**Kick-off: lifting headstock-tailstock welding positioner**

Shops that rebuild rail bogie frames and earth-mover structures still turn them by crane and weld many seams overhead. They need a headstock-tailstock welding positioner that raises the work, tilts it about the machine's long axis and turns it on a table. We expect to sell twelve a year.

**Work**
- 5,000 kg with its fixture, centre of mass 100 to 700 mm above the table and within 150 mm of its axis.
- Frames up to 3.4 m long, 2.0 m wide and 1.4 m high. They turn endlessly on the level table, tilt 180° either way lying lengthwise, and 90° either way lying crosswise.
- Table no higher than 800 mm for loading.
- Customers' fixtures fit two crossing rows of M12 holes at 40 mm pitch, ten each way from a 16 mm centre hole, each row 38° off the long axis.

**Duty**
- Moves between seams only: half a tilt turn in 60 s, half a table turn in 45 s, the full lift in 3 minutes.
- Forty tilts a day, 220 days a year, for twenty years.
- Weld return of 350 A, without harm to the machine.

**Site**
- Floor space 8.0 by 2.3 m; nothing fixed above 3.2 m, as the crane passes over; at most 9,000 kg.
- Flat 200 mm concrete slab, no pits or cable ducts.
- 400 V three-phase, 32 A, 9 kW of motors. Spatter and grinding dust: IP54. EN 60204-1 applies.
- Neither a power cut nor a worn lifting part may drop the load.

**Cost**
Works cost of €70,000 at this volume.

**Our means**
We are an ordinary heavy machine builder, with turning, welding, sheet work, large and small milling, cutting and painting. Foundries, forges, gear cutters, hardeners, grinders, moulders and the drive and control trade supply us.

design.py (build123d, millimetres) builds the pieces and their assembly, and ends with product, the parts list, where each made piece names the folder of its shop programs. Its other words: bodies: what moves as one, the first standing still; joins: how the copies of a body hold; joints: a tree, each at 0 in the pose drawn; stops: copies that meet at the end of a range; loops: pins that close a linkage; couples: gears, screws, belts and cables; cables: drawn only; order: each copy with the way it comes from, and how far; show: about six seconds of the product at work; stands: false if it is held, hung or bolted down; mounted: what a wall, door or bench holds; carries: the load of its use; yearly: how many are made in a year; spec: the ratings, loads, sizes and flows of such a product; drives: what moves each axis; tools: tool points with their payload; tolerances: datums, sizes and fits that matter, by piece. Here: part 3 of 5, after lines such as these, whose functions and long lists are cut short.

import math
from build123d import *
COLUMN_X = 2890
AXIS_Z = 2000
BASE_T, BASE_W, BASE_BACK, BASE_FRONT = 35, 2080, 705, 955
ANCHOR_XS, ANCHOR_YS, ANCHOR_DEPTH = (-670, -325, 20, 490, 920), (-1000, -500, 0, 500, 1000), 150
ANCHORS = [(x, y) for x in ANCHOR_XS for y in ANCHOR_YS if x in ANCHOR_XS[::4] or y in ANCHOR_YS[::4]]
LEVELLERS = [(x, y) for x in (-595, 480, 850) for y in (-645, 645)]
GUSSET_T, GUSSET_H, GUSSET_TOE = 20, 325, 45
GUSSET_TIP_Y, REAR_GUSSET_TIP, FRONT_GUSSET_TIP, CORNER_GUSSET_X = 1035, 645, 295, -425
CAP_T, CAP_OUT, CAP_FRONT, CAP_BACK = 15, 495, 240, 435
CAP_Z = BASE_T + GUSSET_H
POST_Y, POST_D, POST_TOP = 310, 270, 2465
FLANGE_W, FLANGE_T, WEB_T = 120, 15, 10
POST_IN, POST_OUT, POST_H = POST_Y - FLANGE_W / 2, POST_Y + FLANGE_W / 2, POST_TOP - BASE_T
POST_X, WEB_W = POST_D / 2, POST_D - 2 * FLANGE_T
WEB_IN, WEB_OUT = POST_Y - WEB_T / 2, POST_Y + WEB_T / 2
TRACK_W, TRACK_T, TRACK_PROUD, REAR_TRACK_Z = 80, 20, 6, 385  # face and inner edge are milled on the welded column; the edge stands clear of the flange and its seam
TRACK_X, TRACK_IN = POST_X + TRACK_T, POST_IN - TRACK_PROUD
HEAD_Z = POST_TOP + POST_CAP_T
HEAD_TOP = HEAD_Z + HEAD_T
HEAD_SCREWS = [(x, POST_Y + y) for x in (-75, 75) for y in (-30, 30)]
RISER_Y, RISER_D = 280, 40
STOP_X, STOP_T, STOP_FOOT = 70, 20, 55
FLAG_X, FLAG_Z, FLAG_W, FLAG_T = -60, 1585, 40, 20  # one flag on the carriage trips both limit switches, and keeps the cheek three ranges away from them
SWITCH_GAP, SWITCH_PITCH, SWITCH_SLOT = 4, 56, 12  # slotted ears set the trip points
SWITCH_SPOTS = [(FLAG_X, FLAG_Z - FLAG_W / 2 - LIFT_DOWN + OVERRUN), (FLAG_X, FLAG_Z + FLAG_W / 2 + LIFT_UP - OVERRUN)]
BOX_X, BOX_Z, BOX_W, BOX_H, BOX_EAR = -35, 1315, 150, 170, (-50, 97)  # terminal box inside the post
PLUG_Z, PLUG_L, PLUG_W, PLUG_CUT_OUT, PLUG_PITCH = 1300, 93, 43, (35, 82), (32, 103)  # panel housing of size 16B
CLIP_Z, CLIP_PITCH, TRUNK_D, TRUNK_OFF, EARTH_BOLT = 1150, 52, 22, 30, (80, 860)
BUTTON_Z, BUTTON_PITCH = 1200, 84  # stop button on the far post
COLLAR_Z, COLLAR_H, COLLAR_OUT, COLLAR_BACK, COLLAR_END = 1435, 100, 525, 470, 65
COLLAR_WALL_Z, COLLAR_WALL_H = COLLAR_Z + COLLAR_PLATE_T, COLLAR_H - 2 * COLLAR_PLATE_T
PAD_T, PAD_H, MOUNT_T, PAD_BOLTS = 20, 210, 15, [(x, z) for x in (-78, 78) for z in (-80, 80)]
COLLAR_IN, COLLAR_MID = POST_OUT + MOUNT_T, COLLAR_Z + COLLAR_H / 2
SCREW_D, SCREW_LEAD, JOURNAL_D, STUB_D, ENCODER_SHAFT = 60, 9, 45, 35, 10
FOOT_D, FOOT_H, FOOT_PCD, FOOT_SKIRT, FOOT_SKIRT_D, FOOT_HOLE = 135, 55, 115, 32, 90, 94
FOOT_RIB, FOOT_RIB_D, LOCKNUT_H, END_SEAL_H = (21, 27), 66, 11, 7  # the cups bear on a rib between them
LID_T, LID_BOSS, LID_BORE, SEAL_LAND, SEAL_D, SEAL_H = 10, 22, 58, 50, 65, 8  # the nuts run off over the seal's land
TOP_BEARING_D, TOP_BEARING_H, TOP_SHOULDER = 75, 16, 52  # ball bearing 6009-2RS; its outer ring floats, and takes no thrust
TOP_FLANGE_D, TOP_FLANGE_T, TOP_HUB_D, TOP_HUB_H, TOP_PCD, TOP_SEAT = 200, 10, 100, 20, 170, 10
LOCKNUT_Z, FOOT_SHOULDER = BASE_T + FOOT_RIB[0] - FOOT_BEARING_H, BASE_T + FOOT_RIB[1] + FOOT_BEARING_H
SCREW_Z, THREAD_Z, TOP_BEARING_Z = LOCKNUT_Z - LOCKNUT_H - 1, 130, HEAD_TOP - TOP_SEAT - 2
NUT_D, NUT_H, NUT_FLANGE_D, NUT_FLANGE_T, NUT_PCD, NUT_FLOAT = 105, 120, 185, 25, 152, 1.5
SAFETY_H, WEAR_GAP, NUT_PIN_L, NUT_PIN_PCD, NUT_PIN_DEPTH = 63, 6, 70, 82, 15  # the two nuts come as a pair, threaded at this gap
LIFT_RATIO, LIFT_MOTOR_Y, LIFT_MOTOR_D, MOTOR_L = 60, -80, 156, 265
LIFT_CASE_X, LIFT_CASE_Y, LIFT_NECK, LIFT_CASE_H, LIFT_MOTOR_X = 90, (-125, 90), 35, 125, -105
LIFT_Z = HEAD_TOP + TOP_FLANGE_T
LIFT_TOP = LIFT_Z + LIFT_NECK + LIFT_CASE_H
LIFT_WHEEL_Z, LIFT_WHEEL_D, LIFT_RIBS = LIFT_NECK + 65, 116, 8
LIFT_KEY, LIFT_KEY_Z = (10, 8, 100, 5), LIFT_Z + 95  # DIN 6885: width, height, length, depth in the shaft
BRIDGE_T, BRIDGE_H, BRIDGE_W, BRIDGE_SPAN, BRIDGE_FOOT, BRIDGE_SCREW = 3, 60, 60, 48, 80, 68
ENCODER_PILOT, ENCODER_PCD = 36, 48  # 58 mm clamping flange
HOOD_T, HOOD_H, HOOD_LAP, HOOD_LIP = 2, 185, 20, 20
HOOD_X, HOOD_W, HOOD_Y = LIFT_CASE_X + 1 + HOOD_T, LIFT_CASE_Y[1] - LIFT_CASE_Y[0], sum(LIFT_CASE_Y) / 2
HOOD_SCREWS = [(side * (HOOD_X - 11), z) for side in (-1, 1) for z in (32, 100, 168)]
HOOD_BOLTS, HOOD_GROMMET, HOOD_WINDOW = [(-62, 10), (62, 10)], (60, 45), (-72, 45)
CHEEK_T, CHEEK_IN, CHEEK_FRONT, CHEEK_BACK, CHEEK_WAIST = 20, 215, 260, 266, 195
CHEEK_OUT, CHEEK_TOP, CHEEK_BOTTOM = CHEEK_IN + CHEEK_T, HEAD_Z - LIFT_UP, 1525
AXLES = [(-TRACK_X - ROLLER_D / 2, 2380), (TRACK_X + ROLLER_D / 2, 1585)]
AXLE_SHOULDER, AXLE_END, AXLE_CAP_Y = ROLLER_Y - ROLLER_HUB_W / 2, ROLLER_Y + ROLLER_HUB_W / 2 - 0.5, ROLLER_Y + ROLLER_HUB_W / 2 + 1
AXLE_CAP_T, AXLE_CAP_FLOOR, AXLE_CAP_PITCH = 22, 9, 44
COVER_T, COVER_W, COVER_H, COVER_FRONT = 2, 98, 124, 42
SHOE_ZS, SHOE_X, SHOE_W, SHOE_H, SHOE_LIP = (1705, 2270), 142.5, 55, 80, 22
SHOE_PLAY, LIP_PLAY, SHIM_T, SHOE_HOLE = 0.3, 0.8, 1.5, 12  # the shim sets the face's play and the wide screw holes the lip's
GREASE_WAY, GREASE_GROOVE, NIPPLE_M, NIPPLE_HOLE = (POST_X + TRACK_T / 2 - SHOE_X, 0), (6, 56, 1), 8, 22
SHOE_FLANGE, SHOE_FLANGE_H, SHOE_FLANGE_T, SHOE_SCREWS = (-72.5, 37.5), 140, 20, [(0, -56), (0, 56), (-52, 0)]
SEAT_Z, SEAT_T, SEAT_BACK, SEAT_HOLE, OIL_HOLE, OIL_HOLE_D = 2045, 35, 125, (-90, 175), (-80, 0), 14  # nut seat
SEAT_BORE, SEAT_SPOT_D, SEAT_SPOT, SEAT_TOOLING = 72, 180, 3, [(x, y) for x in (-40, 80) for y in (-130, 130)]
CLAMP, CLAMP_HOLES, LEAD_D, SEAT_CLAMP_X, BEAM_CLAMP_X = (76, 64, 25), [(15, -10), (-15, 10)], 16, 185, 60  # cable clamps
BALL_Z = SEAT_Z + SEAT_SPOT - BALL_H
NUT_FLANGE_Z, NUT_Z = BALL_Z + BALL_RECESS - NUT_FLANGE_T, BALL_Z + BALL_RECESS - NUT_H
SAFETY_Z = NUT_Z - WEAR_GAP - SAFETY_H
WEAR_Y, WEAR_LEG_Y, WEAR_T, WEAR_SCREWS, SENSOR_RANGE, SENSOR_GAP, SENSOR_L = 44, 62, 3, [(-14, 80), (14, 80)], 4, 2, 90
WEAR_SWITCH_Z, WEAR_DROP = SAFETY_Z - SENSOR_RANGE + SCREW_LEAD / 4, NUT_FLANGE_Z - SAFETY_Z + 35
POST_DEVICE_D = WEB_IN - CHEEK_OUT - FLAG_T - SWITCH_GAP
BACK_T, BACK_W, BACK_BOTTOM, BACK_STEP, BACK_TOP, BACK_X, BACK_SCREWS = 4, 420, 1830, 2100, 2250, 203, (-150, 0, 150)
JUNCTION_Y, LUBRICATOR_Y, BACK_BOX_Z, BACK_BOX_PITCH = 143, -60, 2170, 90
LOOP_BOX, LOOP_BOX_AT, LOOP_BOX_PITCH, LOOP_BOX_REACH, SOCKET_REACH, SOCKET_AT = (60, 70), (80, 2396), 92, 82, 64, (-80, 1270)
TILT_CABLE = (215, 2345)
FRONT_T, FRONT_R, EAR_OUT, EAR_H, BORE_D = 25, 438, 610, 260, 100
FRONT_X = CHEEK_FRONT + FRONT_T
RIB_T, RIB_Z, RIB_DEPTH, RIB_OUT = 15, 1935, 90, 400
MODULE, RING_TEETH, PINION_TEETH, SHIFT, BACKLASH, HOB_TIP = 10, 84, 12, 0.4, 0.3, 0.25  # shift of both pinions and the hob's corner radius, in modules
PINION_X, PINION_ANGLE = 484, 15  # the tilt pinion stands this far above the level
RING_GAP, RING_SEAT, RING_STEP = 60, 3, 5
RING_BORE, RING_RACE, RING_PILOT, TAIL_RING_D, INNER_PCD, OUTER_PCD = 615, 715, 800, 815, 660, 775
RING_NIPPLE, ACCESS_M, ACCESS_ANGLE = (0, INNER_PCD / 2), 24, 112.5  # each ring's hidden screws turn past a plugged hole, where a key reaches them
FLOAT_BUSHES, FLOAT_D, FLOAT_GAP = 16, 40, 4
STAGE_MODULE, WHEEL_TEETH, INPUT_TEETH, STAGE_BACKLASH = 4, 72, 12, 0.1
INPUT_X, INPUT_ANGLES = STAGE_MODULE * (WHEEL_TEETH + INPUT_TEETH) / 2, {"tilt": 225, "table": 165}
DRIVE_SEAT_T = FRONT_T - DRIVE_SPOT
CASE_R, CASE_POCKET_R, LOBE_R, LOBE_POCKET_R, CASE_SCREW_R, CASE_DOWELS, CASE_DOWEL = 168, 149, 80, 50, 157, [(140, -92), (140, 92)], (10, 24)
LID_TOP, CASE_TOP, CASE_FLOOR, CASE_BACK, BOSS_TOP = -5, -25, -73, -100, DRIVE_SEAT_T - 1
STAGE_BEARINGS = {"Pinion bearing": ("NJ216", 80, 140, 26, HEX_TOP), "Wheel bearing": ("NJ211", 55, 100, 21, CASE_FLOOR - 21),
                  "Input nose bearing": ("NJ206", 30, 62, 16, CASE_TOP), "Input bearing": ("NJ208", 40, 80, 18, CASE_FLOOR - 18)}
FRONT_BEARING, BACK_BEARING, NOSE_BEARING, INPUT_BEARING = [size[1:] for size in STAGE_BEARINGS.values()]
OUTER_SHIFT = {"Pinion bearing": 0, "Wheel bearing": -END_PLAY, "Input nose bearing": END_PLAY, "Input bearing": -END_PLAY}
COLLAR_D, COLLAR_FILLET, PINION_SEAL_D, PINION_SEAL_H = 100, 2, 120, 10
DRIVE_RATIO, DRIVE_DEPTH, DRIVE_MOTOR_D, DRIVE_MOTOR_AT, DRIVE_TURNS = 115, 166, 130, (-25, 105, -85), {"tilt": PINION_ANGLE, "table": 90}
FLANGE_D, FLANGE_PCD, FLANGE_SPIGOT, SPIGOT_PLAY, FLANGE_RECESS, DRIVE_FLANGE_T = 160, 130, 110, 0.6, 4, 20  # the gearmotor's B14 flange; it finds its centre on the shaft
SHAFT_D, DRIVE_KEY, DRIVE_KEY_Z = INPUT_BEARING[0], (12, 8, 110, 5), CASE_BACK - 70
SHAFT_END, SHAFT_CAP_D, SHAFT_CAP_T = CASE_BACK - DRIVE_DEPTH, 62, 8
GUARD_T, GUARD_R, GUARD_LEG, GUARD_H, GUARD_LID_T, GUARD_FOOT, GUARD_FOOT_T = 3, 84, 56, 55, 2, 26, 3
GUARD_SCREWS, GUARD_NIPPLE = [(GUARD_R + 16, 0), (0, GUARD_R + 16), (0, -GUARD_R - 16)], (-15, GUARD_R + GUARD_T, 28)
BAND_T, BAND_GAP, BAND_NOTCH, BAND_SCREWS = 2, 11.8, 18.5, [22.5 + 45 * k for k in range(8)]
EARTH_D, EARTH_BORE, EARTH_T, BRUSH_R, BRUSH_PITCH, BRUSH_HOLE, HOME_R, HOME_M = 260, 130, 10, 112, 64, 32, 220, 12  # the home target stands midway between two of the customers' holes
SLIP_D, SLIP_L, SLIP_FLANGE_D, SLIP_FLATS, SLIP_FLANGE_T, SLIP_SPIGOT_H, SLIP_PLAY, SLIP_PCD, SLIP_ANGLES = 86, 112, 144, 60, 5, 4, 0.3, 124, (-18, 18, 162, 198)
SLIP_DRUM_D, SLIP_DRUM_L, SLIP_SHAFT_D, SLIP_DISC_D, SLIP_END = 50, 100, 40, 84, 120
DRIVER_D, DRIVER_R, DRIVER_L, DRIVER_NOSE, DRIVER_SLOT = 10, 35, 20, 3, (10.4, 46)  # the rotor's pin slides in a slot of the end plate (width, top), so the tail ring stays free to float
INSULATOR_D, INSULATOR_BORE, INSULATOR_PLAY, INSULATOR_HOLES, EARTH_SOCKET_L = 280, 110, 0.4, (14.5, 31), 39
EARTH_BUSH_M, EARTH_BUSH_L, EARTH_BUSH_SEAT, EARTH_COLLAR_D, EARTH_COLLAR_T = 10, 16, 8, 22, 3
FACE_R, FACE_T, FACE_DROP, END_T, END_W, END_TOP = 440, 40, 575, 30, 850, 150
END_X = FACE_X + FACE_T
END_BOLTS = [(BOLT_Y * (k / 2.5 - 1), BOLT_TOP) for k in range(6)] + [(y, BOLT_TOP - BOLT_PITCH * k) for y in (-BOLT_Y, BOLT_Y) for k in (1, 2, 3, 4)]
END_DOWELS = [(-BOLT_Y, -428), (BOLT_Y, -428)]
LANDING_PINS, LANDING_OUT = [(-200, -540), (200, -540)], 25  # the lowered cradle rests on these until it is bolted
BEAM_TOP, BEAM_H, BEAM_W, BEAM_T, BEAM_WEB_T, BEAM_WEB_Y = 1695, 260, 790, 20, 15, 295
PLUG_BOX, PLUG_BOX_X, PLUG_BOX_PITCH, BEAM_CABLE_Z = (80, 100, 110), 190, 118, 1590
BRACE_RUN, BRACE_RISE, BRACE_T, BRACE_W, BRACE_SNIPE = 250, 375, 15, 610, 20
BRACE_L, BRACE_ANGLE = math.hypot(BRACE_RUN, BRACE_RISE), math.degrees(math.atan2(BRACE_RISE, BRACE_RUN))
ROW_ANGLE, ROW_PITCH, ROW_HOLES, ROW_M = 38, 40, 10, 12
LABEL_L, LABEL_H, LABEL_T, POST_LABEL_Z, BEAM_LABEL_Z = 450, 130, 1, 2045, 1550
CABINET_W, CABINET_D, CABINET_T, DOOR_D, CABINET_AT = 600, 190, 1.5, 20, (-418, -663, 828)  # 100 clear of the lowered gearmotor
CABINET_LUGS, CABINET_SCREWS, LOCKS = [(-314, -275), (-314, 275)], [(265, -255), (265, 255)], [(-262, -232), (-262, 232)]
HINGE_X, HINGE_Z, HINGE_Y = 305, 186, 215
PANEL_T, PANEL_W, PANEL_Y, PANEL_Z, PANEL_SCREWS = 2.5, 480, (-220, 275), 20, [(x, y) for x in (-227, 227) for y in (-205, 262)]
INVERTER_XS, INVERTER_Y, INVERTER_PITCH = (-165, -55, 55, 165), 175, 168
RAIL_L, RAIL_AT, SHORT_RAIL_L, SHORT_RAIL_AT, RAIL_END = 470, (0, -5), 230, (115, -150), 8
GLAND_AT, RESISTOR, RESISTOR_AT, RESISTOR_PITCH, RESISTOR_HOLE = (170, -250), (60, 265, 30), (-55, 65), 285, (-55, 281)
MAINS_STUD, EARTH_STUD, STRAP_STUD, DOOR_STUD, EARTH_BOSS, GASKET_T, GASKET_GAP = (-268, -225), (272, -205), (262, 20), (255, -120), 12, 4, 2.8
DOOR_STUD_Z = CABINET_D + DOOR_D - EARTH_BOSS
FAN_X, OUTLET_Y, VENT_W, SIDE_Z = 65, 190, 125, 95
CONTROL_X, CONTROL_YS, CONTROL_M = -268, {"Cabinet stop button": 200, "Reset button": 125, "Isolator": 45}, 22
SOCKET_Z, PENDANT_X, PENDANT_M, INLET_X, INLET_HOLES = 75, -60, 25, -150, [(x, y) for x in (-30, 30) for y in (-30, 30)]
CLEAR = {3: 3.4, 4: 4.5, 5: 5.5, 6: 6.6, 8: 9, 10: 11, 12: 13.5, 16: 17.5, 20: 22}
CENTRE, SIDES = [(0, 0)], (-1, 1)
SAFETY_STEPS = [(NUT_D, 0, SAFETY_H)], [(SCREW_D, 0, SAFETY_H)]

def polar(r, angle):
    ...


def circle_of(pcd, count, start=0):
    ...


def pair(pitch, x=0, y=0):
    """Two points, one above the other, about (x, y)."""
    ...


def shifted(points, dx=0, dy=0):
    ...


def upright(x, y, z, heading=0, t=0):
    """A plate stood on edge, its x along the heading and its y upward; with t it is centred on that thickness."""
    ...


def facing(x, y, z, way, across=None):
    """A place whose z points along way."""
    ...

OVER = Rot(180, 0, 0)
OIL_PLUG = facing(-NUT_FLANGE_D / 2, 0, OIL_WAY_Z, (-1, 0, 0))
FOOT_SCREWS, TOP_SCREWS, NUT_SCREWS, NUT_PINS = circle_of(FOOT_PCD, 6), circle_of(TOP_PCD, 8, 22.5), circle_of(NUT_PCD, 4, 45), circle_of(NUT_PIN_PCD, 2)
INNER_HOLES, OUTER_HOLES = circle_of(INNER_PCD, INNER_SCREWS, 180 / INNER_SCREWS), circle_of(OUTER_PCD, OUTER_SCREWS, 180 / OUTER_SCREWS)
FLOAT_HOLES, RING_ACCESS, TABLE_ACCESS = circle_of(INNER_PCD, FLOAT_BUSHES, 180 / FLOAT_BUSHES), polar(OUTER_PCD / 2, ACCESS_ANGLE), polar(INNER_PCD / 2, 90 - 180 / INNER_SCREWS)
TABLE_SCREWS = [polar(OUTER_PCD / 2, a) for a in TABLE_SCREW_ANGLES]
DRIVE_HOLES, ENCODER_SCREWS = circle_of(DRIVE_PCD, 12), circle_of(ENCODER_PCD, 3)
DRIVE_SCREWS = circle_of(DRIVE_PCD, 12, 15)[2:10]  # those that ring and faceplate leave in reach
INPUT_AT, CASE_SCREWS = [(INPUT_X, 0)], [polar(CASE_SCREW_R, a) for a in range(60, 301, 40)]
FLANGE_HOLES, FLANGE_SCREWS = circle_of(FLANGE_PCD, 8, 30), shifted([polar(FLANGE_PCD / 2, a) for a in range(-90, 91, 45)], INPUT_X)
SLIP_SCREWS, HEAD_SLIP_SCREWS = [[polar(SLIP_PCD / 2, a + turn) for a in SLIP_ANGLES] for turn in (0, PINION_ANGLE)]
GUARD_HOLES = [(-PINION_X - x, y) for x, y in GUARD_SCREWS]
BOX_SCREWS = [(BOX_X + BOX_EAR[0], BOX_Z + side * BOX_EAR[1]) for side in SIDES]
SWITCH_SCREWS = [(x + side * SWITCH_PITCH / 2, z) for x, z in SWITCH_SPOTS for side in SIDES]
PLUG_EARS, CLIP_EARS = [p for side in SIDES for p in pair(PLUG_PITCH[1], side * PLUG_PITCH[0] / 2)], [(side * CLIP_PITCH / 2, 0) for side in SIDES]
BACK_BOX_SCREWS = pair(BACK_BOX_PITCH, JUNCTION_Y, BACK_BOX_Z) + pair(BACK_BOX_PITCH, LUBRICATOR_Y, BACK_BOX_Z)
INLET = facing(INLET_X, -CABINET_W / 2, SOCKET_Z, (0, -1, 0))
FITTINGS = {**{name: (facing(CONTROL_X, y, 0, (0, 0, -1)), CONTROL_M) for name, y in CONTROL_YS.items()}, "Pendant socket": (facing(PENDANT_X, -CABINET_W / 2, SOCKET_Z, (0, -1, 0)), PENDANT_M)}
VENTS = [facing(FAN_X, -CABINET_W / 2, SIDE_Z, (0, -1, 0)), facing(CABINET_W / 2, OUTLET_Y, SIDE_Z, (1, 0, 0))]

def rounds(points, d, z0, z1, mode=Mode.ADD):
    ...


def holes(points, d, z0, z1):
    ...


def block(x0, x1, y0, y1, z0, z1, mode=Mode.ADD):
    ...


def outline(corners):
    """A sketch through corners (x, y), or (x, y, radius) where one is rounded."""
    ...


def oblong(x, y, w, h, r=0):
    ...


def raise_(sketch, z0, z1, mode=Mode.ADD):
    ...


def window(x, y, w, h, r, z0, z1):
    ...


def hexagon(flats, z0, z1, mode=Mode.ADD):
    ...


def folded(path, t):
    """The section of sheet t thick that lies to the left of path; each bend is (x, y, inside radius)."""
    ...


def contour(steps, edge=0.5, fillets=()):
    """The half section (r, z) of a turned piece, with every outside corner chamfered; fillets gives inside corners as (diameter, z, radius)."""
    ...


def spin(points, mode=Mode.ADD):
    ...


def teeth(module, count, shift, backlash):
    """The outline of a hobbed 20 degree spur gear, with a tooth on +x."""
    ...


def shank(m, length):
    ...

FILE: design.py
def make_safety_nut():
    with BuildPart() as p:
        spin(contour(SAFETY_STEPS))
        holes(NUT_PINS, 10.5, 0, SAFETY_H)
    return p.part


def make_lift_reducer():
    """Gear case; its output flange stands on z = 0."""
    x, (y0, y1), z0, z1 = LIFT_CASE_X, LIFT_CASE_Y, LIFT_NECK, LIFT_NECK + LIFT_CASE_H
    with BuildPart() as p:
        rounds(CENTRE, TOP_FLANGE_D, 0, 12)
        rounds(CENTRE, TOP_BEARING_D - 0.1, -3.5, 0)
        rounds(CENTRE, 135, 12, z0)
        with Locations(*[Rot(0, 0, 360 * k / LIFT_RIBS) for k in range(LIFT_RIBS)]):
            block(65, 88, -4, 4, 12, z0)
        raise_(oblong(0, HOOD_Y, 2 * x, HOOD_W, 6), z0, z1)
        for y in (y0, y1):
            block(-x, x, y - 9, y + 9, z0 + 16, z1 - 30, Mode.SUBTRACT)
        block(x - 12, x, LIFT_MOTOR_Y - 28, LIFT_MOTOR_Y + 50, LIFT_WHEEL_Z - 35, LIFT_WHEEL_Z + 30, Mode.SUBTRACT)
        with Locations(facing(0, LIFT_MOTOR_Y, LIFT_WHEEL_Z, (-1, 0, 0))):
            rounds(CENTRE, 48, 4 - x, 0)
            rounds(CENTRE, 76, 0, -LIFT_MOTOR_X - 10)
            rounds(CENTRE, LIFT_MOTOR_D - 16, -LIFT_MOTOR_X - 10, -LIFT_MOTOR_X)
            holes(CENTRE, 46, -50, 50)
            holes(CENTRE, 25.06, -72, -LIFT_MOTOR_X)
        holes(CENTRE, 126, LIFT_WHEEL_Z - 20.05, LIFT_WHEEL_Z + 20.05)
        holes(CENTRE, 60.06, -3.5, z1)
        holes(TOP_SCREWS, 10, 0, 12)
        holes([(side * BRIDGE_SCREW, 0) for side in SIDES], 6, z1 - 14, z1)
        for y, way in ((y0, -1), (y1, 1)):
            with Locations(facing(0, y, z1 - HOOD_LAP + HOOD_BOLTS[0][1], (0, way, 0))):
                holes([(x, 0) for x, z in HOOD_BOLTS], 8, -18, 0)
    return p.part


def hollow_shaft(d, bore, z0, z1, wheel_d, wheel_z, key):
    width, height, length, depth = key
    with BuildPart() as p:
        spin(contour(([(d, z0, wheel_z - 20), (wheel_d, wheel_z - 20, wheel_z + 20), (d, wheel_z + 20, z1)], [(bore, z0, z1)]), 1))
        block(0, bore / 2 + height - depth + 0.3, -width / 2, width / 2, z0, z1, Mode.SUBTRACT)
    return p.part


def make_lift_wheel():
    return hollow_shaft(60, STUB_D + 0.02, LIFT_NECK, LIFT_NECK + LIFT_CASE_H, LIFT_WHEEL_D, LIFT_WHEEL_Z, LIFT_KEY)


def make_stator(d):
    """A finned motor frame along z, with its terminal box on +x."""
    with BuildPart() as p:
        rounds(CENTRE, d - 16, 0, 12)
        rounds(CENTRE, d - 24, 12, 165)
        with Locations(*[Rot(0, 0, 15 * k) for k in range(24)]):
            block(d / 2 - 14, d / 2 - 3.1, -1.5, 1.5, 22, 165)
        block(d / 2 - 16, d / 2 + 2, -25, 25, 50, 100)
        extrude(Plane.YZ.offset(d / 2 + 2) * oblong(0, 75, 80, 80, 6), 34, dir=(1, 0, 0))
        holes(CENTRE, d / 2 + 1, 28, 147)
        holes(CENTRE, 25.06, 0, 165)
    return p.part


def make_brake(d):
    with BuildPart() as p:
        spin(contour(([(d - 30, 165, 210)], [(27, 165, 170), (d - 46, 170, 180), (27, 180, 210)])))
    return p.part


def make_motor_encoder():
    with BuildPart() as p:
        spin(contour(([(58, 210, 248)], [(12.1, 210, 238)]), 1))
    return p.part


def make_cowl(d):
    with BuildPart() as p:
        spin([(d / 2 - 3, 155), (d / 2, 155), (d / 2, MOTOR_L, 22), (0, MOTOR_L), (0, MOTOR_L - 2), (d / 2 - 3, MOTOR_L - 2, 20)])
    return p.part


def make_rotor(d, front):
    """Shaft, rotor pack and brake disc; front is what reaches into the reducer."""
    with BuildPart() as p:
        spin(contour((front + [(25, front[-1][2], 30), (d / 2, 30, 145), (25, 145, 171), (d - 50, 171, 179), (25, 179, 205), (12, 205, 235)], [])))
    return p.part


def make_lift_rotor():
    return make_rotor(LIFT_MOTOR_D, [(25, LIFT_MOTOR_X - 70, LIFT_MOTOR_X - 45), (42, LIFT_MOTOR_X - 45, LIFT_MOTOR_X + 45)])


def make_drive_rotor():
    return make_rotor(DRIVE_MOTOR_D, [(22, -49, -30)])


def make_drive_reducer():
    """Tilt and table gear case; its flange face is z = 0 and its motor stands on +y."""
    mx, my, mz = DRIVE_MOTOR_AT
    with BuildPart() as p:
        with BuildSketch(Plane.XY.offset(8 - DRIVE_DEPTH)) as case:
            with Locations((-32.5, 5)):
                Rectangle(191, 180)
            chamfer(case.vertices(), 20)
        extrude(amount=DRIVE_DEPTH - 22)
        rounds(CENTRE, FLANGE_D, -DRIVE_FLANGE_T, 0)
        rounds(CENTRE, FLANGE_SPIGOT - 0.05, 0, FLANGE_RECESS - 0.5)
        rounds(CENTRE, 122, -DRIVE_DEPTH, 8 - DRIVE_DEPTH)
        with Locations(*[(-128, 0, mz + 22 * k) for k in (-2, -1, 0, 1, 2)]):
            Box(20, 130, 12, mode=Mode.SUBTRACT)
        window(-96, 5, 34, 130, 6, -DRIVE_DEPTH, 18 - DRIVE_DEPTH)
        with Locations(facing(mx, my, mz, (0, 1, 0))):
            rounds(CENTRE, DRIVE_MOTOR_D - 4, -14, 0)
            holes(CENTRE, 25.06, -56, 0)
        holes(CENTRE, 118, mz - 20.05, mz + 20.05)
        holes(CENTRE, 55.06, -DRIVE_DEPTH, FLANGE_RECESS)
        holes(FLANGE_HOLES, 10, -DRIVE_FLANGE_T, 0)
    return p.part


def make_drive_wheel():
    """Its hollow shaft clamps the inner ring of the input bearing."""
    return hollow_shaft(55, SHAFT_D, -DRIVE_DEPTH, INPUT_BEARING[3] - CASE_BACK, 114, DRIVE_MOTOR_AT[2], DRIVE_KEY)


def race(play):
    """Where the two rings of a slewing bearing run on their balls, from below to above."""
    r, mid = RING_RACE / 2 - 0.05 + play, RING_GAP / 2
    return [(r, mid - 10), (r + 7, mid), (r, mid + 10)]


def make_inner_ring(points, tapped, z=-RING_SEAT):
    """Its mounting face lies at z; a grease way leads from there to the balls."""
    r, top = RING_RACE / 2 - 0.05, RING_GAP - RING_STEP - RING_SEAT
    with BuildPart() as p:
        spin([(RING_BORE / 2, z), (r - 0.5, z), (r, z + 0.5), *race(0), (r, top), (RING_BORE / 2, top)])
        holes(points, 16 if tapped else CLEAR[16], z, top)
        if not tapped:
            holes(points, 26, top - 17, top)
        holes([RING_NIPPLE], NIPPLE_M, z, z + 9)
        holes([RING_NIPPLE], 4, z, RING_GAP / 2 + 2)
        with Locations(facing(*RING_NIPPLE, RING_GAP / 2, (0, 1, 0))):
            holes(CENTRE, 3, 0, 40)
    return p.part


def make_outer_ring(toothed, tapped):
    r, pilot, top = RING_RACE / 2 + 0.02, RING_PILOT / 2 - 0.05, RING_GAP + RING_SEAT
    with BuildPart() as p:
        spin([(r, RING_STEP), (pilot, RING_STEP), (pilot, top - 0.5), (pilot - 0.5, top), (r, top), *race(0.07)[::-1]])
        rim = teeth(MODULE, RING_TEETH, 0, BACKLASH) if toothed else Face(Wire.make_circle(TAIL_RING_D / 2))
        raise_(rim - Face(Wire.make_circle(pilot - 2)), RING_STEP, RING_GAP - RING_STEP)
        if tapped:
            holes(TABLE_SCREWS, 16, RING_STEP, top)
        else:
            holes(OUTER_HOLES, CLEAR[12], RING_STEP, top)
            holes(OUTER_HOLES, 20, RING_STEP, RING_STEP + 13)
    return p.part


def make_coupling():
    with BuildPart() as p:
        rounds(CENTRE, 25, 0, 32)
        holes(CENTRE, ENCODER_SHAFT, 0, 32)
        for z in (12, 15, 18):
            spin([(9, z), (13, z), (13, z + 1.5), (9, z + 1.5)], Mode.SUBTRACT)
        with Locations(*[facing(0, 0, z, (0, 1, 0)) for z in (6, 26)]):
            holes(CENTRE, 4, 0, 13)
    return p.part


def make_encoder():
    with BuildPart() as p:
        spin(contour(([(ENCODER_PILOT, -8, 0), (58, 0, 60)], []), 1))
        holes(CENTRE, ENCODER_SHAFT + 0.04, -8, 30)
        holes(CENTRE, 30, 19.95, 24.05)
        holes(ENCODER_SCREWS, 3, 0, 8)
    return p.part


def make_encoder_shaft():
    with BuildPart() as p:
        spin(contour(([(ENCODER_SHAFT, -27, 20), (28, 20, 24)], [])))
    return p.part


def make_grommet():
    with BuildPart() as p:
        spin([(3.4, -3), (9, -3), (9, 0), (8, 0), (8, HOOD_T), (8.8, HOOD_T), (7.5, HOOD_T + 4), (3.4, HOOD_T + 4)])
    return p.part


def housing(w, h, d, ears, foot=6, m=6):
    """A device's case on z = 0, with a screw ear at each of the points."""
    raise_(oblong(0, 0, w, h, 4), 0, d)
    for x, y in ears:
        upward = abs(y) > h / 2
        block(x - 9 if upward else 0, x + 9 if upward else x + math.copysign(7, x), 0 if upward else y - 9, y + math.copysign(7, y) if upward else y + 9, 0, foot)
    holes(ears, CLEAR[m], 0, foot)


def make_limit_switch():
    with BuildPart() as p:
        raise_(oblong(0, 0, 40, 60, 4), 0, POST_DEVICE_D)
        raise_(oblong(0, 0, SWITCH_PITCH + 14, SWITCH_SLOT + 20, 4), 0, 6)
        for side in SIDES:
            window(side * SWITCH_PITCH / 2, 0, CLEAR[6], SWITCH_SLOT + CLEAR[6], 3.2, 0, 6)
    return p.part


def make_column_box():
    with BuildPart() as p:
        housing(BOX_W, BOX_H, POST_DEVICE_D, pair(2 * BOX_EAR[1], BOX_EAR[0]))
    return p.part


def make_column_stop_button():
    with BuildPart() as p:
        housing(68, 68, 52, pair(BUTTON_PITCH))
        rounds(CENTRE, 24, 52, 66)
        spin([(0, 66), (20, 66), (20, 80, 8), (0, 80)])
    return p.part


def make_trunk_plug():
    with BuildPart() as p:
        raise_(oblong(0, 0, PLUG_W, PLUG_L, 4), 0, 57)
        raise_(oblong(0, 0, PLUG_W, PLUG_L + 20, 4), 0, 4)
        holes(PLUG_EARS, CLEAR[4], 0, 4)
    return p.part


def make_trunk_clip():
    with BuildPart() as p:
        housing(32, 20, TRUNK_OFF + 16, CLIP_EARS)
        with Locations(facing(0, 0, TRUNK_OFF, (0, 1, 0))):
            holes(CENTRE, TRUNK_D, -10, 10)
    return p.part


def make_loop_box(reach, socket=False):
    """Its flange lies on a plate at z = 0, and its body reaches through to clamp the flat cable."""
    with BuildPart() as p:
        raise_(oblong(0, 0, LOOP_BOX[0] + 8, LOOP_BOX_PITCH + 16, 5), 0, 6)
        raise_(oblong(0, 0, *LOOP_BOX, 4), -reach, 0)
        holes(pair(LOOP_BOX_PITCH), CLEAR[6], 0, 6)
        if socket:
            rounds(CENTRE, 32, 6, 20)
            holes(CENTRE, 13, -10, 20)
    return p.part


def make_plug_box():
    with BuildPart() as p:
        housing(*PLUG_BOX, pair(PLUG_BOX_PITCH))
    return p.part


def make_insulated_brush():
    """Screwed to the back of the plate, at z = 0, and reaches through it."""
    ring = -FRONT_T - RING_GAP + EARTH_T
    with BuildPart() as p:
        housing(34, 40, 20, pair(BRUSH_PITCH))
        rounds(CENTRE, BRUSH_HOLE - 3, ring + 6, 0)
        rounds(CENTRE, 25, ring, 0)
    return p.part


def make_insulating_bush():
    """Its collar stands on z = 0."""
    bore = [(EARTH_BUSH_M + 0.5, -EARTH_BUSH_L, EARTH_COLLAR_T)]
    with BuildPart() as p:
        spin(contour(([(CLEAR[ROW_M] - 0.5, -EARTH_BUSH_L, 0), (EARTH_COLLAR_D, 0, EARTH_COLLAR_T)], bore), 0.3))
    return p.part


def make_earth_socket():
    """Its brass core is screwed to the earth ring's back, at z = 0, and its insulating sleeve reaches through the faceplate."""
    with BuildPart() as p:
        rounds(CENTRE, BRUSH_HOLE - 3, 0, EARTH_SOCKET_L)
        holes(CENTRE, 12, 0, 18)
        holes(CENTRE, 13, 20, EARTH_SOCKET_L)
    return p.part


def make_slip_ring_stator():
    """Its flange lies on the front plate's back, at z = 0, and its spigot in the plate's bore."""
    with BuildPart() as p:
        spin(contour(([(SLIP_FLANGE_D, -SLIP_FLANGE_T, 0), (BORE_D - SLIP_PLAY, 0, SLIP_SPIGOT_H)], [(SLIP_DRUM_D + 0.1, 0, SLIP_SPIGOT_H)]), 1))
        raise_(oblong(0, 0, 2 * SLIP_FLANGE_D, SLIP_FLATS), -SLIP_FLANGE_T, SLIP_SPIGOT_H, Mode.INTERSECT)
        spin(contour(([(SLIP_D, -SLIP_FLANGE_T, SLIP_L)], [(SLIP_DRUM_D + 0.1, 0, SLIP_DRUM_L), (SLIP_SHAFT_D + 0.1, SLIP_DRUM_L, SLIP_L)]), 1))
        holes(SLIP_SCREWS, CLEAR[6], -SLIP_FLANGE_T, 0)
    return p.part


def make_slip_ring_rotor():
    """Its bearings hold it in the stator both ways."""
    with BuildPart() as p:
        spin(contour(([(SLIP_DRUM_D, 0.05, SLIP_DRUM_L - 0.05), (SLIP_SHAFT_D, SLIP_DRUM_L - 0.05, SLIP_L + 0.5), (SLIP_DISC_D, SLIP_L + 0.5, SLIP_END)], []), 1))
        rounds([(0, DRIVER_R)], DRIVER_D, SLIP_END, SLIP_END + DRIVER_L)
        chamfer(p.edges().sort_by(Axis.Z)[-1], DRIVER_NOSE)
    return p.part


def make_proximity_switch():
    """M12; its sensing face is z = 0."""
    with BuildPart() as p:
        rounds(CENTRE, 12, -SENSOR_L, 0)
    return p.part


def make_junction_box():
    with BuildPart() as p:
        raise_(oblong(0, 0, 130, 112, 8), 0, 65)
        fillet(p.edges().group_by(Axis.Z)[-1], 4)
        for x in (-35, 35):
            window(x, 0, 16, 36, 4, 62, 65)
        holes(pair(BACK_BOX_PITCH), 6, 0, 12)
        with Locations(facing(0, -56, 40, (0, -1, 0))):
            holes([(-40, 0), (40, 0)], 16, -10, 0)
    return p.part


def make_plug(m, flats, height):
    """A brass blanking plug, or the body of a gland."""
    with BuildPart() as p:
        rounds(CENTRE, m, -8, height)
        hexagon(flats, 0, height * 0.6)
    return p.part


def make_lubricator():
    with BuildPart() as p:
        raise_(oblong(0, 0, 86, 144, 5), 0, 56)
        fillet(p.edges().group_by(Axis.Z)[-1], 3)
        holes(pair(BACK_BOX_PITCH), 6, 0, 12)
    return p.part


def make_enclosure():
    w, t, half = CABINET_W, CABINET_T, CABINET_W / 2
    with BuildPart() as p:
        raise_(oblong(0, 0, w, w, 4), 0, CABINET_D)
        window(0, 0, w - 2 * t, w - 2 * t, 2.5, t, CABINET_D - t)
        window(0, 0, w - 36, w - 36, 4, t, CABINET_D)
        for x, y in CABINET_LUGS:
            block(x - 12, 2 - half, y - 16, y + 16, 0, t)
        for x, y in LOCKS:
            block(1 - half, x + 12, y - 14, y + 14, CABINET_D - 14, CABINET_D)
        rounds(PANEL_SCREWS, 16, t, PANEL_Z)
        rounds([GLAND_AT], 50, t, 8)
        rounds([MAINS_STUD, EARTH_STUD, STRAP_STUD], 14, t, EARTH_BOSS)
        block(INLET_X - 40, PENDANT_X + 25, 1 - half, 8 - half, SOCKET_Z - 38, SOCKET_Z + 38)
        block(CONTROL_X - 20, CONTROL_X + 20, min(CONTROL_YS.values()) - 20, max(CONTROL_YS.values()) + 20, 1, 8)
        with Locations(facing(HINGE_X, 0, HINGE_Z, (0, 1, 0))):
            for y in (-HINGE_Y, HINGE_Y):
                block(-6, 5, -3.5, 6, y - 25, y)
                holes(CENTRE, 5, y - 25, y)
        holes(CABINET_LUGS + CABINET_SCREWS, CLEAR[8], 0, t)
        holes(PANEL_SCREWS, 8, 3, PANEL_Z)
        holes(LOCKS, 8, CABINET_D - 14, CABINET_D)
        holes([GLAND_AT], 32, 0, 8)
        holes([RESISTOR_HOLE], 16, 0, t)
        holes([MAINS_STUD, EARTH_STUD], 6, 2, EARTH_BOSS)
        holes([STRAP_STUD], 6, 0, EARTH_BOSS - 2)
        with Locations(INLET):
            holes(CENTRE, 52, -8, 0)
            holes(INLET_HOLES, 5, -7, 0)
        with Locations(*VENTS):
            Box(VENT_W, VENT_W, 4 * t, mode=Mode.SUBTRACT)
        for spot, m in FITTINGS.values():
            with Locations(spot):
                holes(CENTRE, m, -8, 0)
    return p.part


def make_door():
    w, t, top = CABINET_W - 4, CABINET_T, CABINET_D + DOOR_D
    with BuildPart() as p:
        raise_(oblong(0, 0, w, w, 5), CABINET_D, top)
        fillet(p.edges().group_by(Axis.Z)[-1], 3)
        window(0, 0, w - 2 * t, w - 2 * t, 3.5, CABINET_D, top - t)
        raise_(oblong(0, 0, w - t, w - t, 4) - oblong(0, 0, w - 32, w - 32, 4), CABINET_D + GASKET_GAP, CABINET_D + GASKET_GAP + t)
        rounds(LOCKS, 20, CABINET_D, top - t)
        holes(LOCKS, CLEAR[8], CABINET_D, top)
        rounds([DOOR_STUD], 14, DOOR_STUD_Z, top - t)
        holes([DOOR_STUD], 6, DOOR_STUD_Z, top - 2)
        for y in (-HINGE_Y, HINGE_Y):
            block(w / 2 - 1, HINGE_X + 5, y + 0.2, y + 25, CABINET_D, CABINET_D + 4)
            block(HINGE_X - 3, HINGE_X + 3, y + 0.2, y + 25, HINGE_Z, CABINET_D)
        with Locations(facing(HINGE_X, 0, HINGE_Z, (0, 1, 0))):
            for y in (-HINGE_Y, HINGE_Y):
                rounds(CENTRE, 9, y + 0.2, y + 25)
            holes(CENTRE, 5.1, -HINGE_Y, HINGE_Y + 25)
    return p.part


def make_door_gasket():
    with BuildPart() as p:
        raise_(oblong(0, 0, CABINET_W - 12, CABINET_W - 12, 12), 0, GASKET_T)
        window(0, 0, CABINET_W - 32, CABINET_W - 32, 4, 0, GASKET_T)
    return p.part


def make_vent(depth):
    """A louvred filter that snaps into the cabinet's wall; the deep one holds the fan."""
    # The filter mat behind the louvres is left out
    half = VENT_W / 2 - 0.1
    with BuildPart() as p:
        raise_(oblong(0, 0, VENT_W + 24, VENT_W + 24, 5), 0, 6)
        block(-half, half, -half, half, -depth, 0)
        barb = [(half, -CABINET_T), (half + 0.7, -CABINET_T), (half, -8)]
        extrude(Plane.XZ * outline(barb + [(-x, z) for x, z in barb[::-1]]), 15, both=True)
        block(2 - half, half - 2, 2 - half, half - 2, -depth, 2, Mode.SUBTRACT)
        with Locations(*[(0, 12 * k, 4) for k in range(-4, 5)]):
            Box(VENT_W - 10, 8, 4, mode=Mode.SUBTRACT)
        if depth > 40:
            rounds(CENTRE, 46, -depth, 30 - depth)
            block(-half, half, -4, 4, -depth, 4 - depth)
            with Locations(*[Pos(0, 0, 18 - depth) * Rot(0, 0, 72 * k) * Pos(38, 0, 0) * Rot(30, 0, 0) for k in range(5)]):
                Box(38, 30, 1.5)
    return p.part


def make_earth_stud():
    with BuildPart() as p:
        shank(6, 8)
        rounds(CENTRE, 12, 0, 3)
        hexagon(10, 3, 7)
    return p.part


def make_cable_clamp():
    length, width, r = CLAMP
    with BuildPart() as p:
        raise_(oblong(0, 0, length + 2, width + 2, r + 1), -BEAM_T, 0)
        raise_(oblong(0, 0, length + 10, width + 10, r + 5), 0, 3)
        holes(CLAMP_HOLES, LEAD_D, -BEAM_T, 3)
    return p.part


def make_door_lock():
    with BuildPart() as p:
        shank(8, DOOR_D + 12)
        rounds(CENTRE, 26, 0, 5)
        block(-2, 2, -8, 8, 2, 5, Mode.SUBTRACT)
    return p.part


def make_mains_inlet():
    """IEC 60309, 32 A, on its 75 mm flange."""
    with BuildPart() as p:
        raise_(oblong(0, 0, 75, 75, 7), 0, 5)
        rounds(CENTRE, 50, -45, 0)
        rounds(CENTRE, 66, 5, 64)
        holes(CENTRE, 58, 18, 64)
        rounds(circle_of(30, 5), 6, 18, 55)
        holes(INLET_HOLES, CLEAR[5], 0, 5)
    return p.part


def make_panel_fitting(name, d, height):
    """A button, switch or socket with a threaded bush and its contacts behind it."""
    m = FITTINGS[name][1]
    with BuildPart() as p:
        spin(contour(([(m - 3, -45, -10), (m, -10, 0), (0.8 * d, 0, height / 2), (d, height / 2, height)], []), 1))
    return p.part


def make_trunk_gland():
    with BuildPart() as p:
        rounds(CENTRE, 32, -8, 30)
        hexagon(40, 0, 8)
        hexagon(38, 14, 26)
        holes(CENTRE, 22.4, -8, 30)
    return p.part


def make_inverter():
    with BuildPart() as p:
        housing(100, 150, 138, pair(INVERTER_PITCH), 4, 5)
        with Locations(*[(x, 0, 22) for x in (-36, -24, 24, 36)]):
            Box(7, 150, 32, mode=Mode.SUBTRACT)
        window(0, 35, 60, 40, 3, 136, 138)
    return p.part


def make_resistor():
    with BuildPart() as p:
        housing(*RESISTOR, pair(RESISTOR_PITCH), 6, 4)
    return p.part

def make_rail(length):
    """EN 60715 top-hat rail, 35 x 7.5."""
    half = [(17.5, 6.5), (13.5, 6.5), (13.5, 0)]
    with BuildPart() as p:
        extrude(Plane.YZ * folded([(-y, z) for y, z in half] + half[::-1], 1), length / 2, both=True)
        holes([(side * (length / 2 - RAIL_END), 0) for side in SIDES], CLEAR[5], 0, 1)
    return p.part


def make_rail_device(width, height, depth):
    """Switchgear that clips round the rail's lips; z = 0 is the panel."""
    with BuildPart() as p:
        block(-width / 2, width / 2, -height / 2, height / 2, 3, depth)
        groove = [(17.5, 7.5), (17.5, 6.5), (17, 6.5), (18, 3)]
        extrude(Plane.YZ * outline(groove + [(-y, z) for y, z in groove[::-1]]), width, both=True, mode=Mode.SUBTRACT)
        for side in SIDES:
            block(-width, width, side * 19, side * 20.5, 3, 18, Mode.SUBTRACT)
            block(-width, width, side * 16.5, side * 17.5, 7.5, 18, Mode.SUBTRACT)
    return p.part


# ---- Where every copy stands

PLACES = {}


def place(tags, frame, table):
    for name, spots in table.items():
        PLACES.setdefault(name, []).extend((set(tags.split()), frame * spot) for spot in spots)


def at(points, z, turn=Location()):
    return [Pos(x, y, z) * turn for x, y in points]


def named(name, tags=""):
    """The copies of a piece that carry all the tags."""
    return [f"{name}-{k}" for k, (has, _) in enumerate(PLACES[name], 1) if set(tags.split()) <= has]


def tagged(tags):
    return [copy for name in PLACES for copy in named(name, tags)]


def place_of(copy):
    name, _, number = copy.rpartition("-")
    return PLACES[name][int(number) - 1][1]


def copies(name, piece):
    return [spot * piece for _, spot in PLACES[name]]


HERE, FLOOR = [Location()], Pos(0, 0, ANCHOR_DEPTH)
# Each end: its frame, the side of it that faces the operator and carries the cables, and the sign of its x
ENDS = {"head": (FLOOR * Pos(-COLUMN_X, 0, 0), -1, 1), "tail": (FLOOR * Pos(COLUMN_X, 0, 0) * Rot(0, 0, 180), 1, -1)}
HEAD, TAIL = ENDS["head"][0], ENDS["tail"][0]
RING = upright(FRONT_X, 0, AXIS_Z, 90)
PLATE = RING * Rot(0, 0, -PINION_ANGLE)
DECK = FLOOR * Pos(0, 0, BEAM_TOP)
CABINET = HEAD * upright(*CABINET_AT)
LIFT_MOTOR = facing(LIFT_MOTOR_X, LIFT_MOTOR_Y, LIFT_Z + LIFT_WHEEL_Z, (-1, 0, 0))
DRIVE_MOTOR = facing(*DRIVE_MOTOR_AT, (0, 1, 0), (-1, 0, 0))
HOOD_Z = LIFT_TOP - HOOD_LAP
BRACE = Pos(END_X + END_T + BRACE_RUN / 2, 0, BEAM_TOP + BRACE_RISE / 2) * Rot(0, BRACE_ANGLE, 0)
WEBS = {("head", "near"): "Head web", ("head", "far"): "Far web", ("tail", "near"): "Tail web", ("tail", "far"): "Tail far web"}
CHEEKS = {("head", "near"): "Head cheek", ("head", "far"): "Cheek", ("tail", "near"): "Tail cheek", ("tail", "far"): "Tail cheek"}
ROLLERS = [(f"{level}_{near}", x, z, side) for level, (x, z) in zip(("upper", "lower"), AXLES) for near, side in (("near", 1), ("far", -1))]


def on_web(side, points, out=0, way=-1):
    """On a post's web, facing the screw (way -1) or away from it (way 1)."""
    return [facing(x, side * (POST_Y + way * (WEB_T / 2 + out)), z, (0, way * side, 0)) for x, z in points]


def track_place(fore, side, foot):
    """A track's milled face is its +x, and its milled edge its -y."""
    return facing(fore * (POST_X + TRACK_T / 2), side * (TRACK_IN + TRACK_W / 2), foot if fore == side else POST_TOP, (0, 0, fore * side), (fore, 0, 0))


def place_column(end):
    frame, s, _ = ENDS[end]
    place(f"{end} column", frame, {
        "Base plate": HERE, "Anchor": at(ANCHORS, BASE_T), "Levelling screw": at(LEVELLERS, 50),
        "Collar plate": [Pos(0, 0, COLLAR_Z), Pos(0, 0, COLLAR_WALL_Z + COLLAR_WALL_H)],
        "Collar outer wall": at(CENTRE, COLLAR_WALL_Z), "Collar inner wall": at(CENTRE, COLLAR_WALL_Z),
        "Foot housing": at(CENTRE, BASE_T), "Foot bearing cup": at(CENTRE, BASE_T + FOOT_RIB[1]) + at(CENTRE, BASE_T + FOOT_RIB[0], OVER), "Foot lid": at(CENTRE, BASE_T + FOOT_H),
        "Foot seal": at(CENTRE, BASE_T + FOOT_H + LID_BOSS - SEAL_H), "End seal": at(CENTRE, BASE_T - FOOT_SKIRT), "Foot screw": at(FOOT_SCREWS, BASE_T + FOOT_H + LID_T),
        "Head plate": at(CENTRE, HEAD_Z, Rot(0, 0, 90 - 90 * s)), "Riser bush": [Pos(0, s * RISER_Y, HEAD_TOP)], "Head plate screw": at([(x, side * y) for x, y in HEAD_SCREWS for side in SIDES], HEAD_TOP),
        "Bearing flange": at(CENTRE, HEAD_TOP), "Top bearing outer": at(CENTRE, TOP_BEARING_Z), "Lift reducer screw": at(TOP_SCREWS, HEAD_Z, OVER),
        "Lift reducer": at(CENTRE, LIFT_Z), "Lift stator": [LIFT_MOTOR], "Lift brake": [LIFT_MOTOR], "Lift motor encoder": [LIFT_MOTOR], "Lift cowl": [LIFT_MOTOR],
        "Encoder bridge": at(CENTRE, LIFT_TOP), "Bridge screw": at([(side * BRIDGE_SCREW, 0) for side in SIDES], LIFT_TOP + BRIDGE_T),
        "Lift encoder": at(CENTRE, LIFT_TOP + BRIDGE_H), "Encoder screw": at(ENCODER_SCREWS, LIFT_TOP + BRIDGE_H - BRIDGE_T, OVER),
        "Hood": [Pos(0, HOOD_Y, HOOD_Z)], "Hood front": [Pos(0, HOOD_Y, HOOD_Z)], "Grommet": [facing(HOOD_T - HOOD_X, HOOD_GROMMET[0], HOOD_Z + HOOD_GROMMET[1], (-1, 0, 0))],
        "Hood side": [upright(0, y + side * HOOD_T / 2, HOOD_Z, 90 + 90 * side, HOOD_T) for y, side in zip(LIFT_CASE_Y, SIDES)],
        "Hood screw": [facing(x, y + side * HOOD_T, HOOD_Z + z, (0, side, 0)) for y, side in zip(LIFT_CASE_Y, SIDES) for x, z in HOOD_SCREWS],
        "Hood nut": [facing(x, y - side * HOOD_T, HOOD_Z + z, (0, -side, 0)) for y, side in zip(LIFT_CASE_Y, SIDES) for x, z in HOOD_SCREWS],
        "Hood bolt": [facing(x, y + side * HOOD_T, HOOD_Z + z, (0, side, 0)) for y, side in zip(LIFT_CASE_Y, SIDES) for x, z in HOOD_BOLTS],
        "Limit switch": on_web(s, SWITCH_SPOTS), "Column box": on_web(s, [(BOX_X, BOX_Z)]), "Column stop button": on_web(-s, [(0, BUTTON_Z)], way=1),
        "Device screw": on_web(s, SWITCH_SCREWS + BOX_SCREWS, 6) + on_web(-s, pair(BUTTON_PITCH, 0, BUTTON_Z), 6, 1),
        "Name plate": [spot * Rot(0, 0, 90) for spot in on_web(s, [(0, POST_LABEL_Z)], way=1)]})
    for near, side in (("near", s), ("far", -s)):
        web_name, cap_name = WEBS[end, near], "Cabinet foot cap" if (end, near) == ("head", "near") else "Foot cap"
        place(f"{end} column {near}", frame, {
            web_name: [upright(0, side * POST_Y, BASE_T, 0, WEB_T)],
            "Post flange": at([(k * (POST_X - FLANGE_T / 2), side * POST_Y) for k in SIDES], BASE_T),
            "Front track": [track_place(1, side, BASE_T)], "Rear track": [track_place(-1, side, REAR_TRACK_Z)],
            "Post cap": [Pos(0, side * POST_Y, POST_TOP) * Rot(0, 0, 90 - 90 * side)],
            "Side gusset": [upright(k * (POST_X - FLANGE_T / 2), side * POST_OUT, BASE_T, 90 * side, GUSSET_T) for k in SIDES],
            "Corner gusset": [upright(CORNER_GUSSET_X, side * (POST_Y + GUSSET_T / 2), BASE_T, 90 * side, GUSSET_T)],
            "Rear gusset": [upright(-POST_X, side * POST_Y, BASE_T, 180, GUSSET_T)],
            "Front gusset": [upright(POST_X, side * (POST_OUT - GUSSET_T / 2), BASE_T, 0, GUSSET_T)],
            cap_name: [Pos(0, 0, CAP_Z) if side > 0 else Pos(0, 0, CAP_Z + CAP_T) * OVER],
            "Collar pad": [upright(0, side * (POST_OUT - PAD_T / 2), COLLAR_MID, 0, PAD_T)],
            "Collar mount": [upright(0, side * (POST_OUT + MOUNT_T / 2), COLLAR_MID, 0, MOUNT_T)],
            "Collar bolt": [facing(x, side * COLLAR_IN, COLLAR_MID + z, (0, side, 0)) for x, z in PAD_BOLTS]})
    place(f"{end} column near", frame, {"Stop block": [upright(STOP_X, s * WEB_IN, BASE_T, -90 * s, STOP_T)]})
    place(f"{end} screw", frame, {
        "Lift screw": HERE, "Foot bearing cone": at(CENTRE, BASE_T + FOOT_RIB[1]) + at(CENTRE, BASE_T + FOOT_RIB[0], OVER), "Locknut": at(CENTRE, LOCKNUT_Z - LOCKNUT_H), "Top bearing inner": at(CENTRE, TOP_BEARING_Z),
        "Lift key": [Pos(STUB_D / 2 - LIFT_KEY[3], 0, LIFT_KEY_Z)], "Lift wheel": at(CENTRE, LIFT_Z),
        "Coupling": at(CENTRE, LIFT_TOP + 13), "Coupling screw": [facing(0, 11, LIFT_TOP + 13 + z, (0, 1, 0)) for z in (6, 26)], "Lift encoder shaft": at(CENTRE, LIFT_TOP + BRIDGE_H)})
    place(f"{end} lift_rotor", frame, {"Lift rotor": [LIFT_MOTOR]})


def place_loop_box(tags, frame, name, spot):
    place(tags, frame * spot, {name: HERE, "Device screw": at(pair(LOOP_BOX_PITCH), 6)})


def place_carriage(end):
    frame, s, _ = ENDS[end]
    shoes = [facing(k * SHOE_X, side * (CHEEK_IN - SHIM_T), z, (0, side, 0), (k, 0, 0)) for side in SIDES for k in SIDES for z in SHOE_ZS]
    junction, lubricator = [facing(-BACK_X, y, BACK_BOX_Z, (-1, 0, 0), (0, -1, 0)) for y in (JUNCTION_Y, LUBRICATOR_Y)]
    for near, side in (("near", s), ("far", -s)):
        place(f"{end} carriage {near}", frame, {CHEEKS[end, near]: [upright(0, side * (CHEEK_IN + CHEEK_T / 2), AXIS_Z, 0, CHEEK_T)]})
    place_loop_box(f"{end} carriage loop", frame, "Loop box", facing(LOOP_BOX_AT[0], s * CHEEK_IN, LOOP_BOX_AT[1], (0, -s, 0)))
    place(f"{end} carriage shoe", frame, {
        "Guide shoe": shoes, "Shoe shim": shoes, "Shoe screw": [shoe * spot for shoe in shoes for spot in at(SHOE_SCREWS, -SHOE_FLANGE_T, OVER)],
        "Grease nipple": [shoe * Pos(*GREASE_WAY, -SHOE_FLANGE_T) * OVER for shoe in shoes]})
    place(f"{end} carriage ring", frame * (PLATE if end == "head" else RING), {
        f"{end.title()} front plate": at(CENTRE, -FRONT_T), "Access plug": at([RING_ACCESS], -FRONT_T, OVER), f"{end.title()} band": HERE,
        "Band screw": [facing(*polar(FRONT_R + BAND_T, a), -FRONT_T / 2, (*polar(1, a), 0), (0, 0, 1)) for a in BAND_SCREWS],
        **({"Tilt ring inner": HERE, "Inner ring screw": at(INNER_HOLES, -FRONT_T, OVER), "Grease nipple": at([RING_NIPPLE], -RING_SEAT, OVER)} if end == "head" else
           {"Tail ring inner": HERE, "Float bush": at(FLOAT_HOLES, -FRONT_T), "Inner ring screw": at(FLOAT_HOLES, -FRONT_T - FLOAT_GAP, OVER), "Grease nipple": at([RING_NIPPLE], FLOAT_GAP, OVER)})})
    place(f"{end} carriage", frame, {
        "Nut seat": at(CENTRE, SEAT_Z), "Cable clamp": [Pos(SEAT_CLAMP_X, 0, SEAT_Z + SEAT_T)], "Axle": [facing(x, 0, z, (0, 1, 0)) for x, z in AXLES],
        "Switch flag": [facing(FLAG_X, s * CHEEK_OUT, FLAG_Z, (0, s, 0))], "Sensor cable bush": at([SEAT_HOLE], SEAT_Z + SEAT_T),
        "Load nut": at(CENTRE, NUT_Z), "Ball washer": at(CENTRE, BALL_Z), "Ball washer seat": at(CENTRE, BALL_Z), "Nut pin": at(NUT_PINS, NUT_Z, OVER),
        "Nut screw": at(NUT_SCREWS, SEAT_Z + SEAT_SPOT, OVER), "Nut screw pad": at(NUT_SCREWS, NUT_FLANGE_Z, OVER),
        "Oil fitting": at([OIL_HOLE], NUT_Z + NUT_H), "Oil way plug": [Pos(0, 0, NUT_Z) * OIL_PLUG],
        "Back cover": at(CENTRE, AXIS_Z), "Cover bolt": [facing(-SEAT_BACK - BACK_T, y, SEAT_Z + SEAT_T / 2, (-1, 0, 0)) for y in BACK_SCREWS],
        "Junction box": [junction], "Lubricator": [lubricator], "Box screw": [facing(BACK_T - BACK_X, y, z, (1, 0, 0)) for y, z in BACK_BOX_SCREWS],
        "Box plug": [junction * facing(x, -56, 40, (0, -1, 0)) for x in (-40, 40)]})
    place(f"{end} safety_nut", frame, {"Safety nut": at(CENTRE, SAFETY_Z)})
    place(f"{end} carriage wear", frame, {
        "Wear bracket": at(CENTRE, NUT_FLANGE_Z), "Device screw": at(WEAR_SCREWS, NUT_FLANGE_Z - WEAR_T, OVER),
        "Proximity switch": [Pos(0, WEAR_Y, WEAR_SWITCH_Z)], "Switch nut": at([(0, WEAR_Y)], NUT_FLANGE_Z - WEAR_DROP, OVER)})
    for tag, x, z, side in ROLLERS:
        stub = facing(x, 0, z, (0, side * s, 0), (-math.copysign(1, x), 0, 0))
        place(f"{end} carriage {tag}", frame * stub, {
            "Roller hub": at(CENTRE, AXLE_SHOULDER), "Axle cap": at(CENTRE, AXLE_CAP_Y), "Axle screw": at(CENTRE, AXLE_CAP_Y + AXLE_CAP_FLOOR),
            "Roller cover": at(CENTRE, AXLE_CAP_Y + AXLE_CAP_T), "Roller cover screw": at([(k * AXLE_CAP_PITCH / 2, 0) for k in SIDES], AXLE_CAP_Y + AXLE_CAP_T + COVER_T)})
        place(f"{end} roller {tag}", frame * stub, {"Roller": at(CENTRE, AXLE_SHOULDER)})
    place(f"{end} cradle face", frame * RING, {
        "Faceplate": at(CENTRE, RING_GAP), "Tilt ring outer" if end == "head" else "Tail ring outer": HERE,
        "Landing pin": at(LANDING_PINS, RING_GAP + FACE_T + LANDING_OUT - 60),
        "Outer ring screw": at(OUTER_HOLES, RING_STEP + 13, OVER), "Eye bolt": [facing(0, FACE_R, RING_GAP + FACE_T / 2, (0, 1, 0), (0, 0, 1))]})
    place(f"{end} cradle end", frame, {
        "End plate": [upright(END_X, 0, AXIS_Z, 90)], "End bolt": [facing(END_X + END_T, y, AXIS_Z + z, (1, 0, 0)) for y, z in END_BOLTS],
        "End dowel": [facing(END_X + END_T - 60, y, AXIS_Z + z, (1, 0, 0)) for y, z in END_DOWELS], "Top flange": [Pos(END_X + END_T, 0, BEAM_TOP - BEAM_T)],
        "Brace side": [upright(END_X + END_T, side * (BEAM_WEB_Y - BRACE_T / 2), BEAM_TOP, 0, BRACE_T) for side in SIDES],
        "Cable clamp": at([(END_X + END_T + BEAM_CLAMP_X, 0)], BEAM_TOP - BEAM_T, OVER), "Brace plate": [BRACE], "Name plate": [BRACE * Pos(-80, 0, BRACE_T) * Rot(0, 0, 90)]})
    place(f"{end} cradle plugs", frame * Pos(END_X + END_T + PLUG_BOX_X, 0, BEAM_TOP - BEAM_T) * OVER, {"Plug box": HERE, "Device screw": at(pair(PLUG_BOX_PITCH), 6)})


def stage_frame(axis):
    """The spur stage on its plate."""
    return Pos(-PINION_X, 0, -DRIVE_SEAT_T) * Rot(0, 0, INPUT_ANGLES[axis])


def gearmotor_frame(axis):
    return stage_frame(axis) * Pos(INPUT_X, 0, CASE_BACK) * Rot(0, 0, DRIVE_TURNS[axis] - INPUT_ANGLES[axis])


def place_drive(axis, carrier, frame, ring_turn, home):
    """A gearmotor with its spur stage, guard and home switch on the plate at z = 0 of frame; the ring's teeth stand turned by ring_turn."""
    stage, motor, guard = stage_frame(axis), gearmotor_frame(axis) * DRIVE_MOTOR, Pos(-PINION_X, 0, 0) * Rot(0, 0, 180)
    pinion = Pos(-PINION_X, 0, -DRIVE_SEAT_T) * Rot(0, 0, (180 + ring_turn * RING_TEETH) / PINION_TEETH)
    input_shaft = stage * Pos(INPUT_X, 0, 0) * Rot(0, 0, 180 / INPUT_TEETH)
    place(f"{carrier} {axis}_drive", frame, {
        "Drive reducer": [gearmotor_frame(axis)], "Drive stator": [motor], "Drive brake": [motor], "Drive encoder": [motor], "Drive cowl": [motor],
        "Drive screw": at(shifted(DRIVE_SCREWS, -PINION_X), -13), "Guard foot": [guard], "Guard wall": [guard], "Guard lid": [guard * Pos(0, 0, GUARD_H)],
        "Grease nipple": [guard * facing(*GUARD_NIPPLE, (0, 1, 0))], "Device screw": at(GUARD_HOLES, GUARD_FOOT_T),
        "Proximity switch": at([home], RING_GAP - HOME_M - SENSOR_GAP), "Switch nut": at([home], -FRONT_T, OVER)})
    place(f"{carrier} {axis}_drive", frame * stage, {
        "Gear case": HERE, "Gear lid": HERE, "Case screw": at(CASE_SCREWS, LID_TOP - 8), "Flange screw": at(FLANGE_SCREWS, LID_TOP - 10),
        "Case dowel": at(CASE_DOWELS, CASE_TOP - CASE_DOWEL[1] / 2), "Pinion seal": at(CENTRE, BOSS_TOP - PINION_SEAL_H)})
    for name, size in STAGE_BEARINGS.items():
        body, shaft = (f"{axis}_input", input_shaft) if "Input" in name else (f"{axis}_pinion", pinion)
        place(f"{carrier} {axis}_drive", frame * shaft, {f"{name} outer": at(CENTRE, size[-1] + OUTER_SHIFT[name])})
        place(body, frame * shaft, {f"{name} inner": at(CENTRE, size[-1])})
    place(f"{axis}_rotor", frame, {"Drive rotor": [motor]})
    place(f"{axis}_pinion", frame * pinion, {"Pinion shaft": HERE, "Gear wheel": HERE})
    place(f"{axis}_input", frame * input_shaft, {
        "Input shaft": HERE, "Drive wheel": at(CENTRE, CASE_BACK), "Drive key": [Pos(SHAFT_D / 2 - DRIVE_KEY[3], 0, DRIVE_KEY_Z)],
        "Shaft cap": at(CENTRE, SHAFT_END, OVER), "Shaft cap screw": at(CENTRE, SHAFT_END - SHAFT_CAP_T, OVER)})


for end in ENDS:
    place_column(end)
    place_carriage(end)
place("head carriage", HEAD, {
    "Motor cable bush": [facing(TILT_CABLE[0], -CHEEK_OUT, TILT_CABLE[1], (0, -1, 0))],
    "Ear rib": [Pos(CHEEK_FRONT, -CHEEK_OUT, RIB_Z - RIB_T / 2) * Rot(0, 0, 180)]})
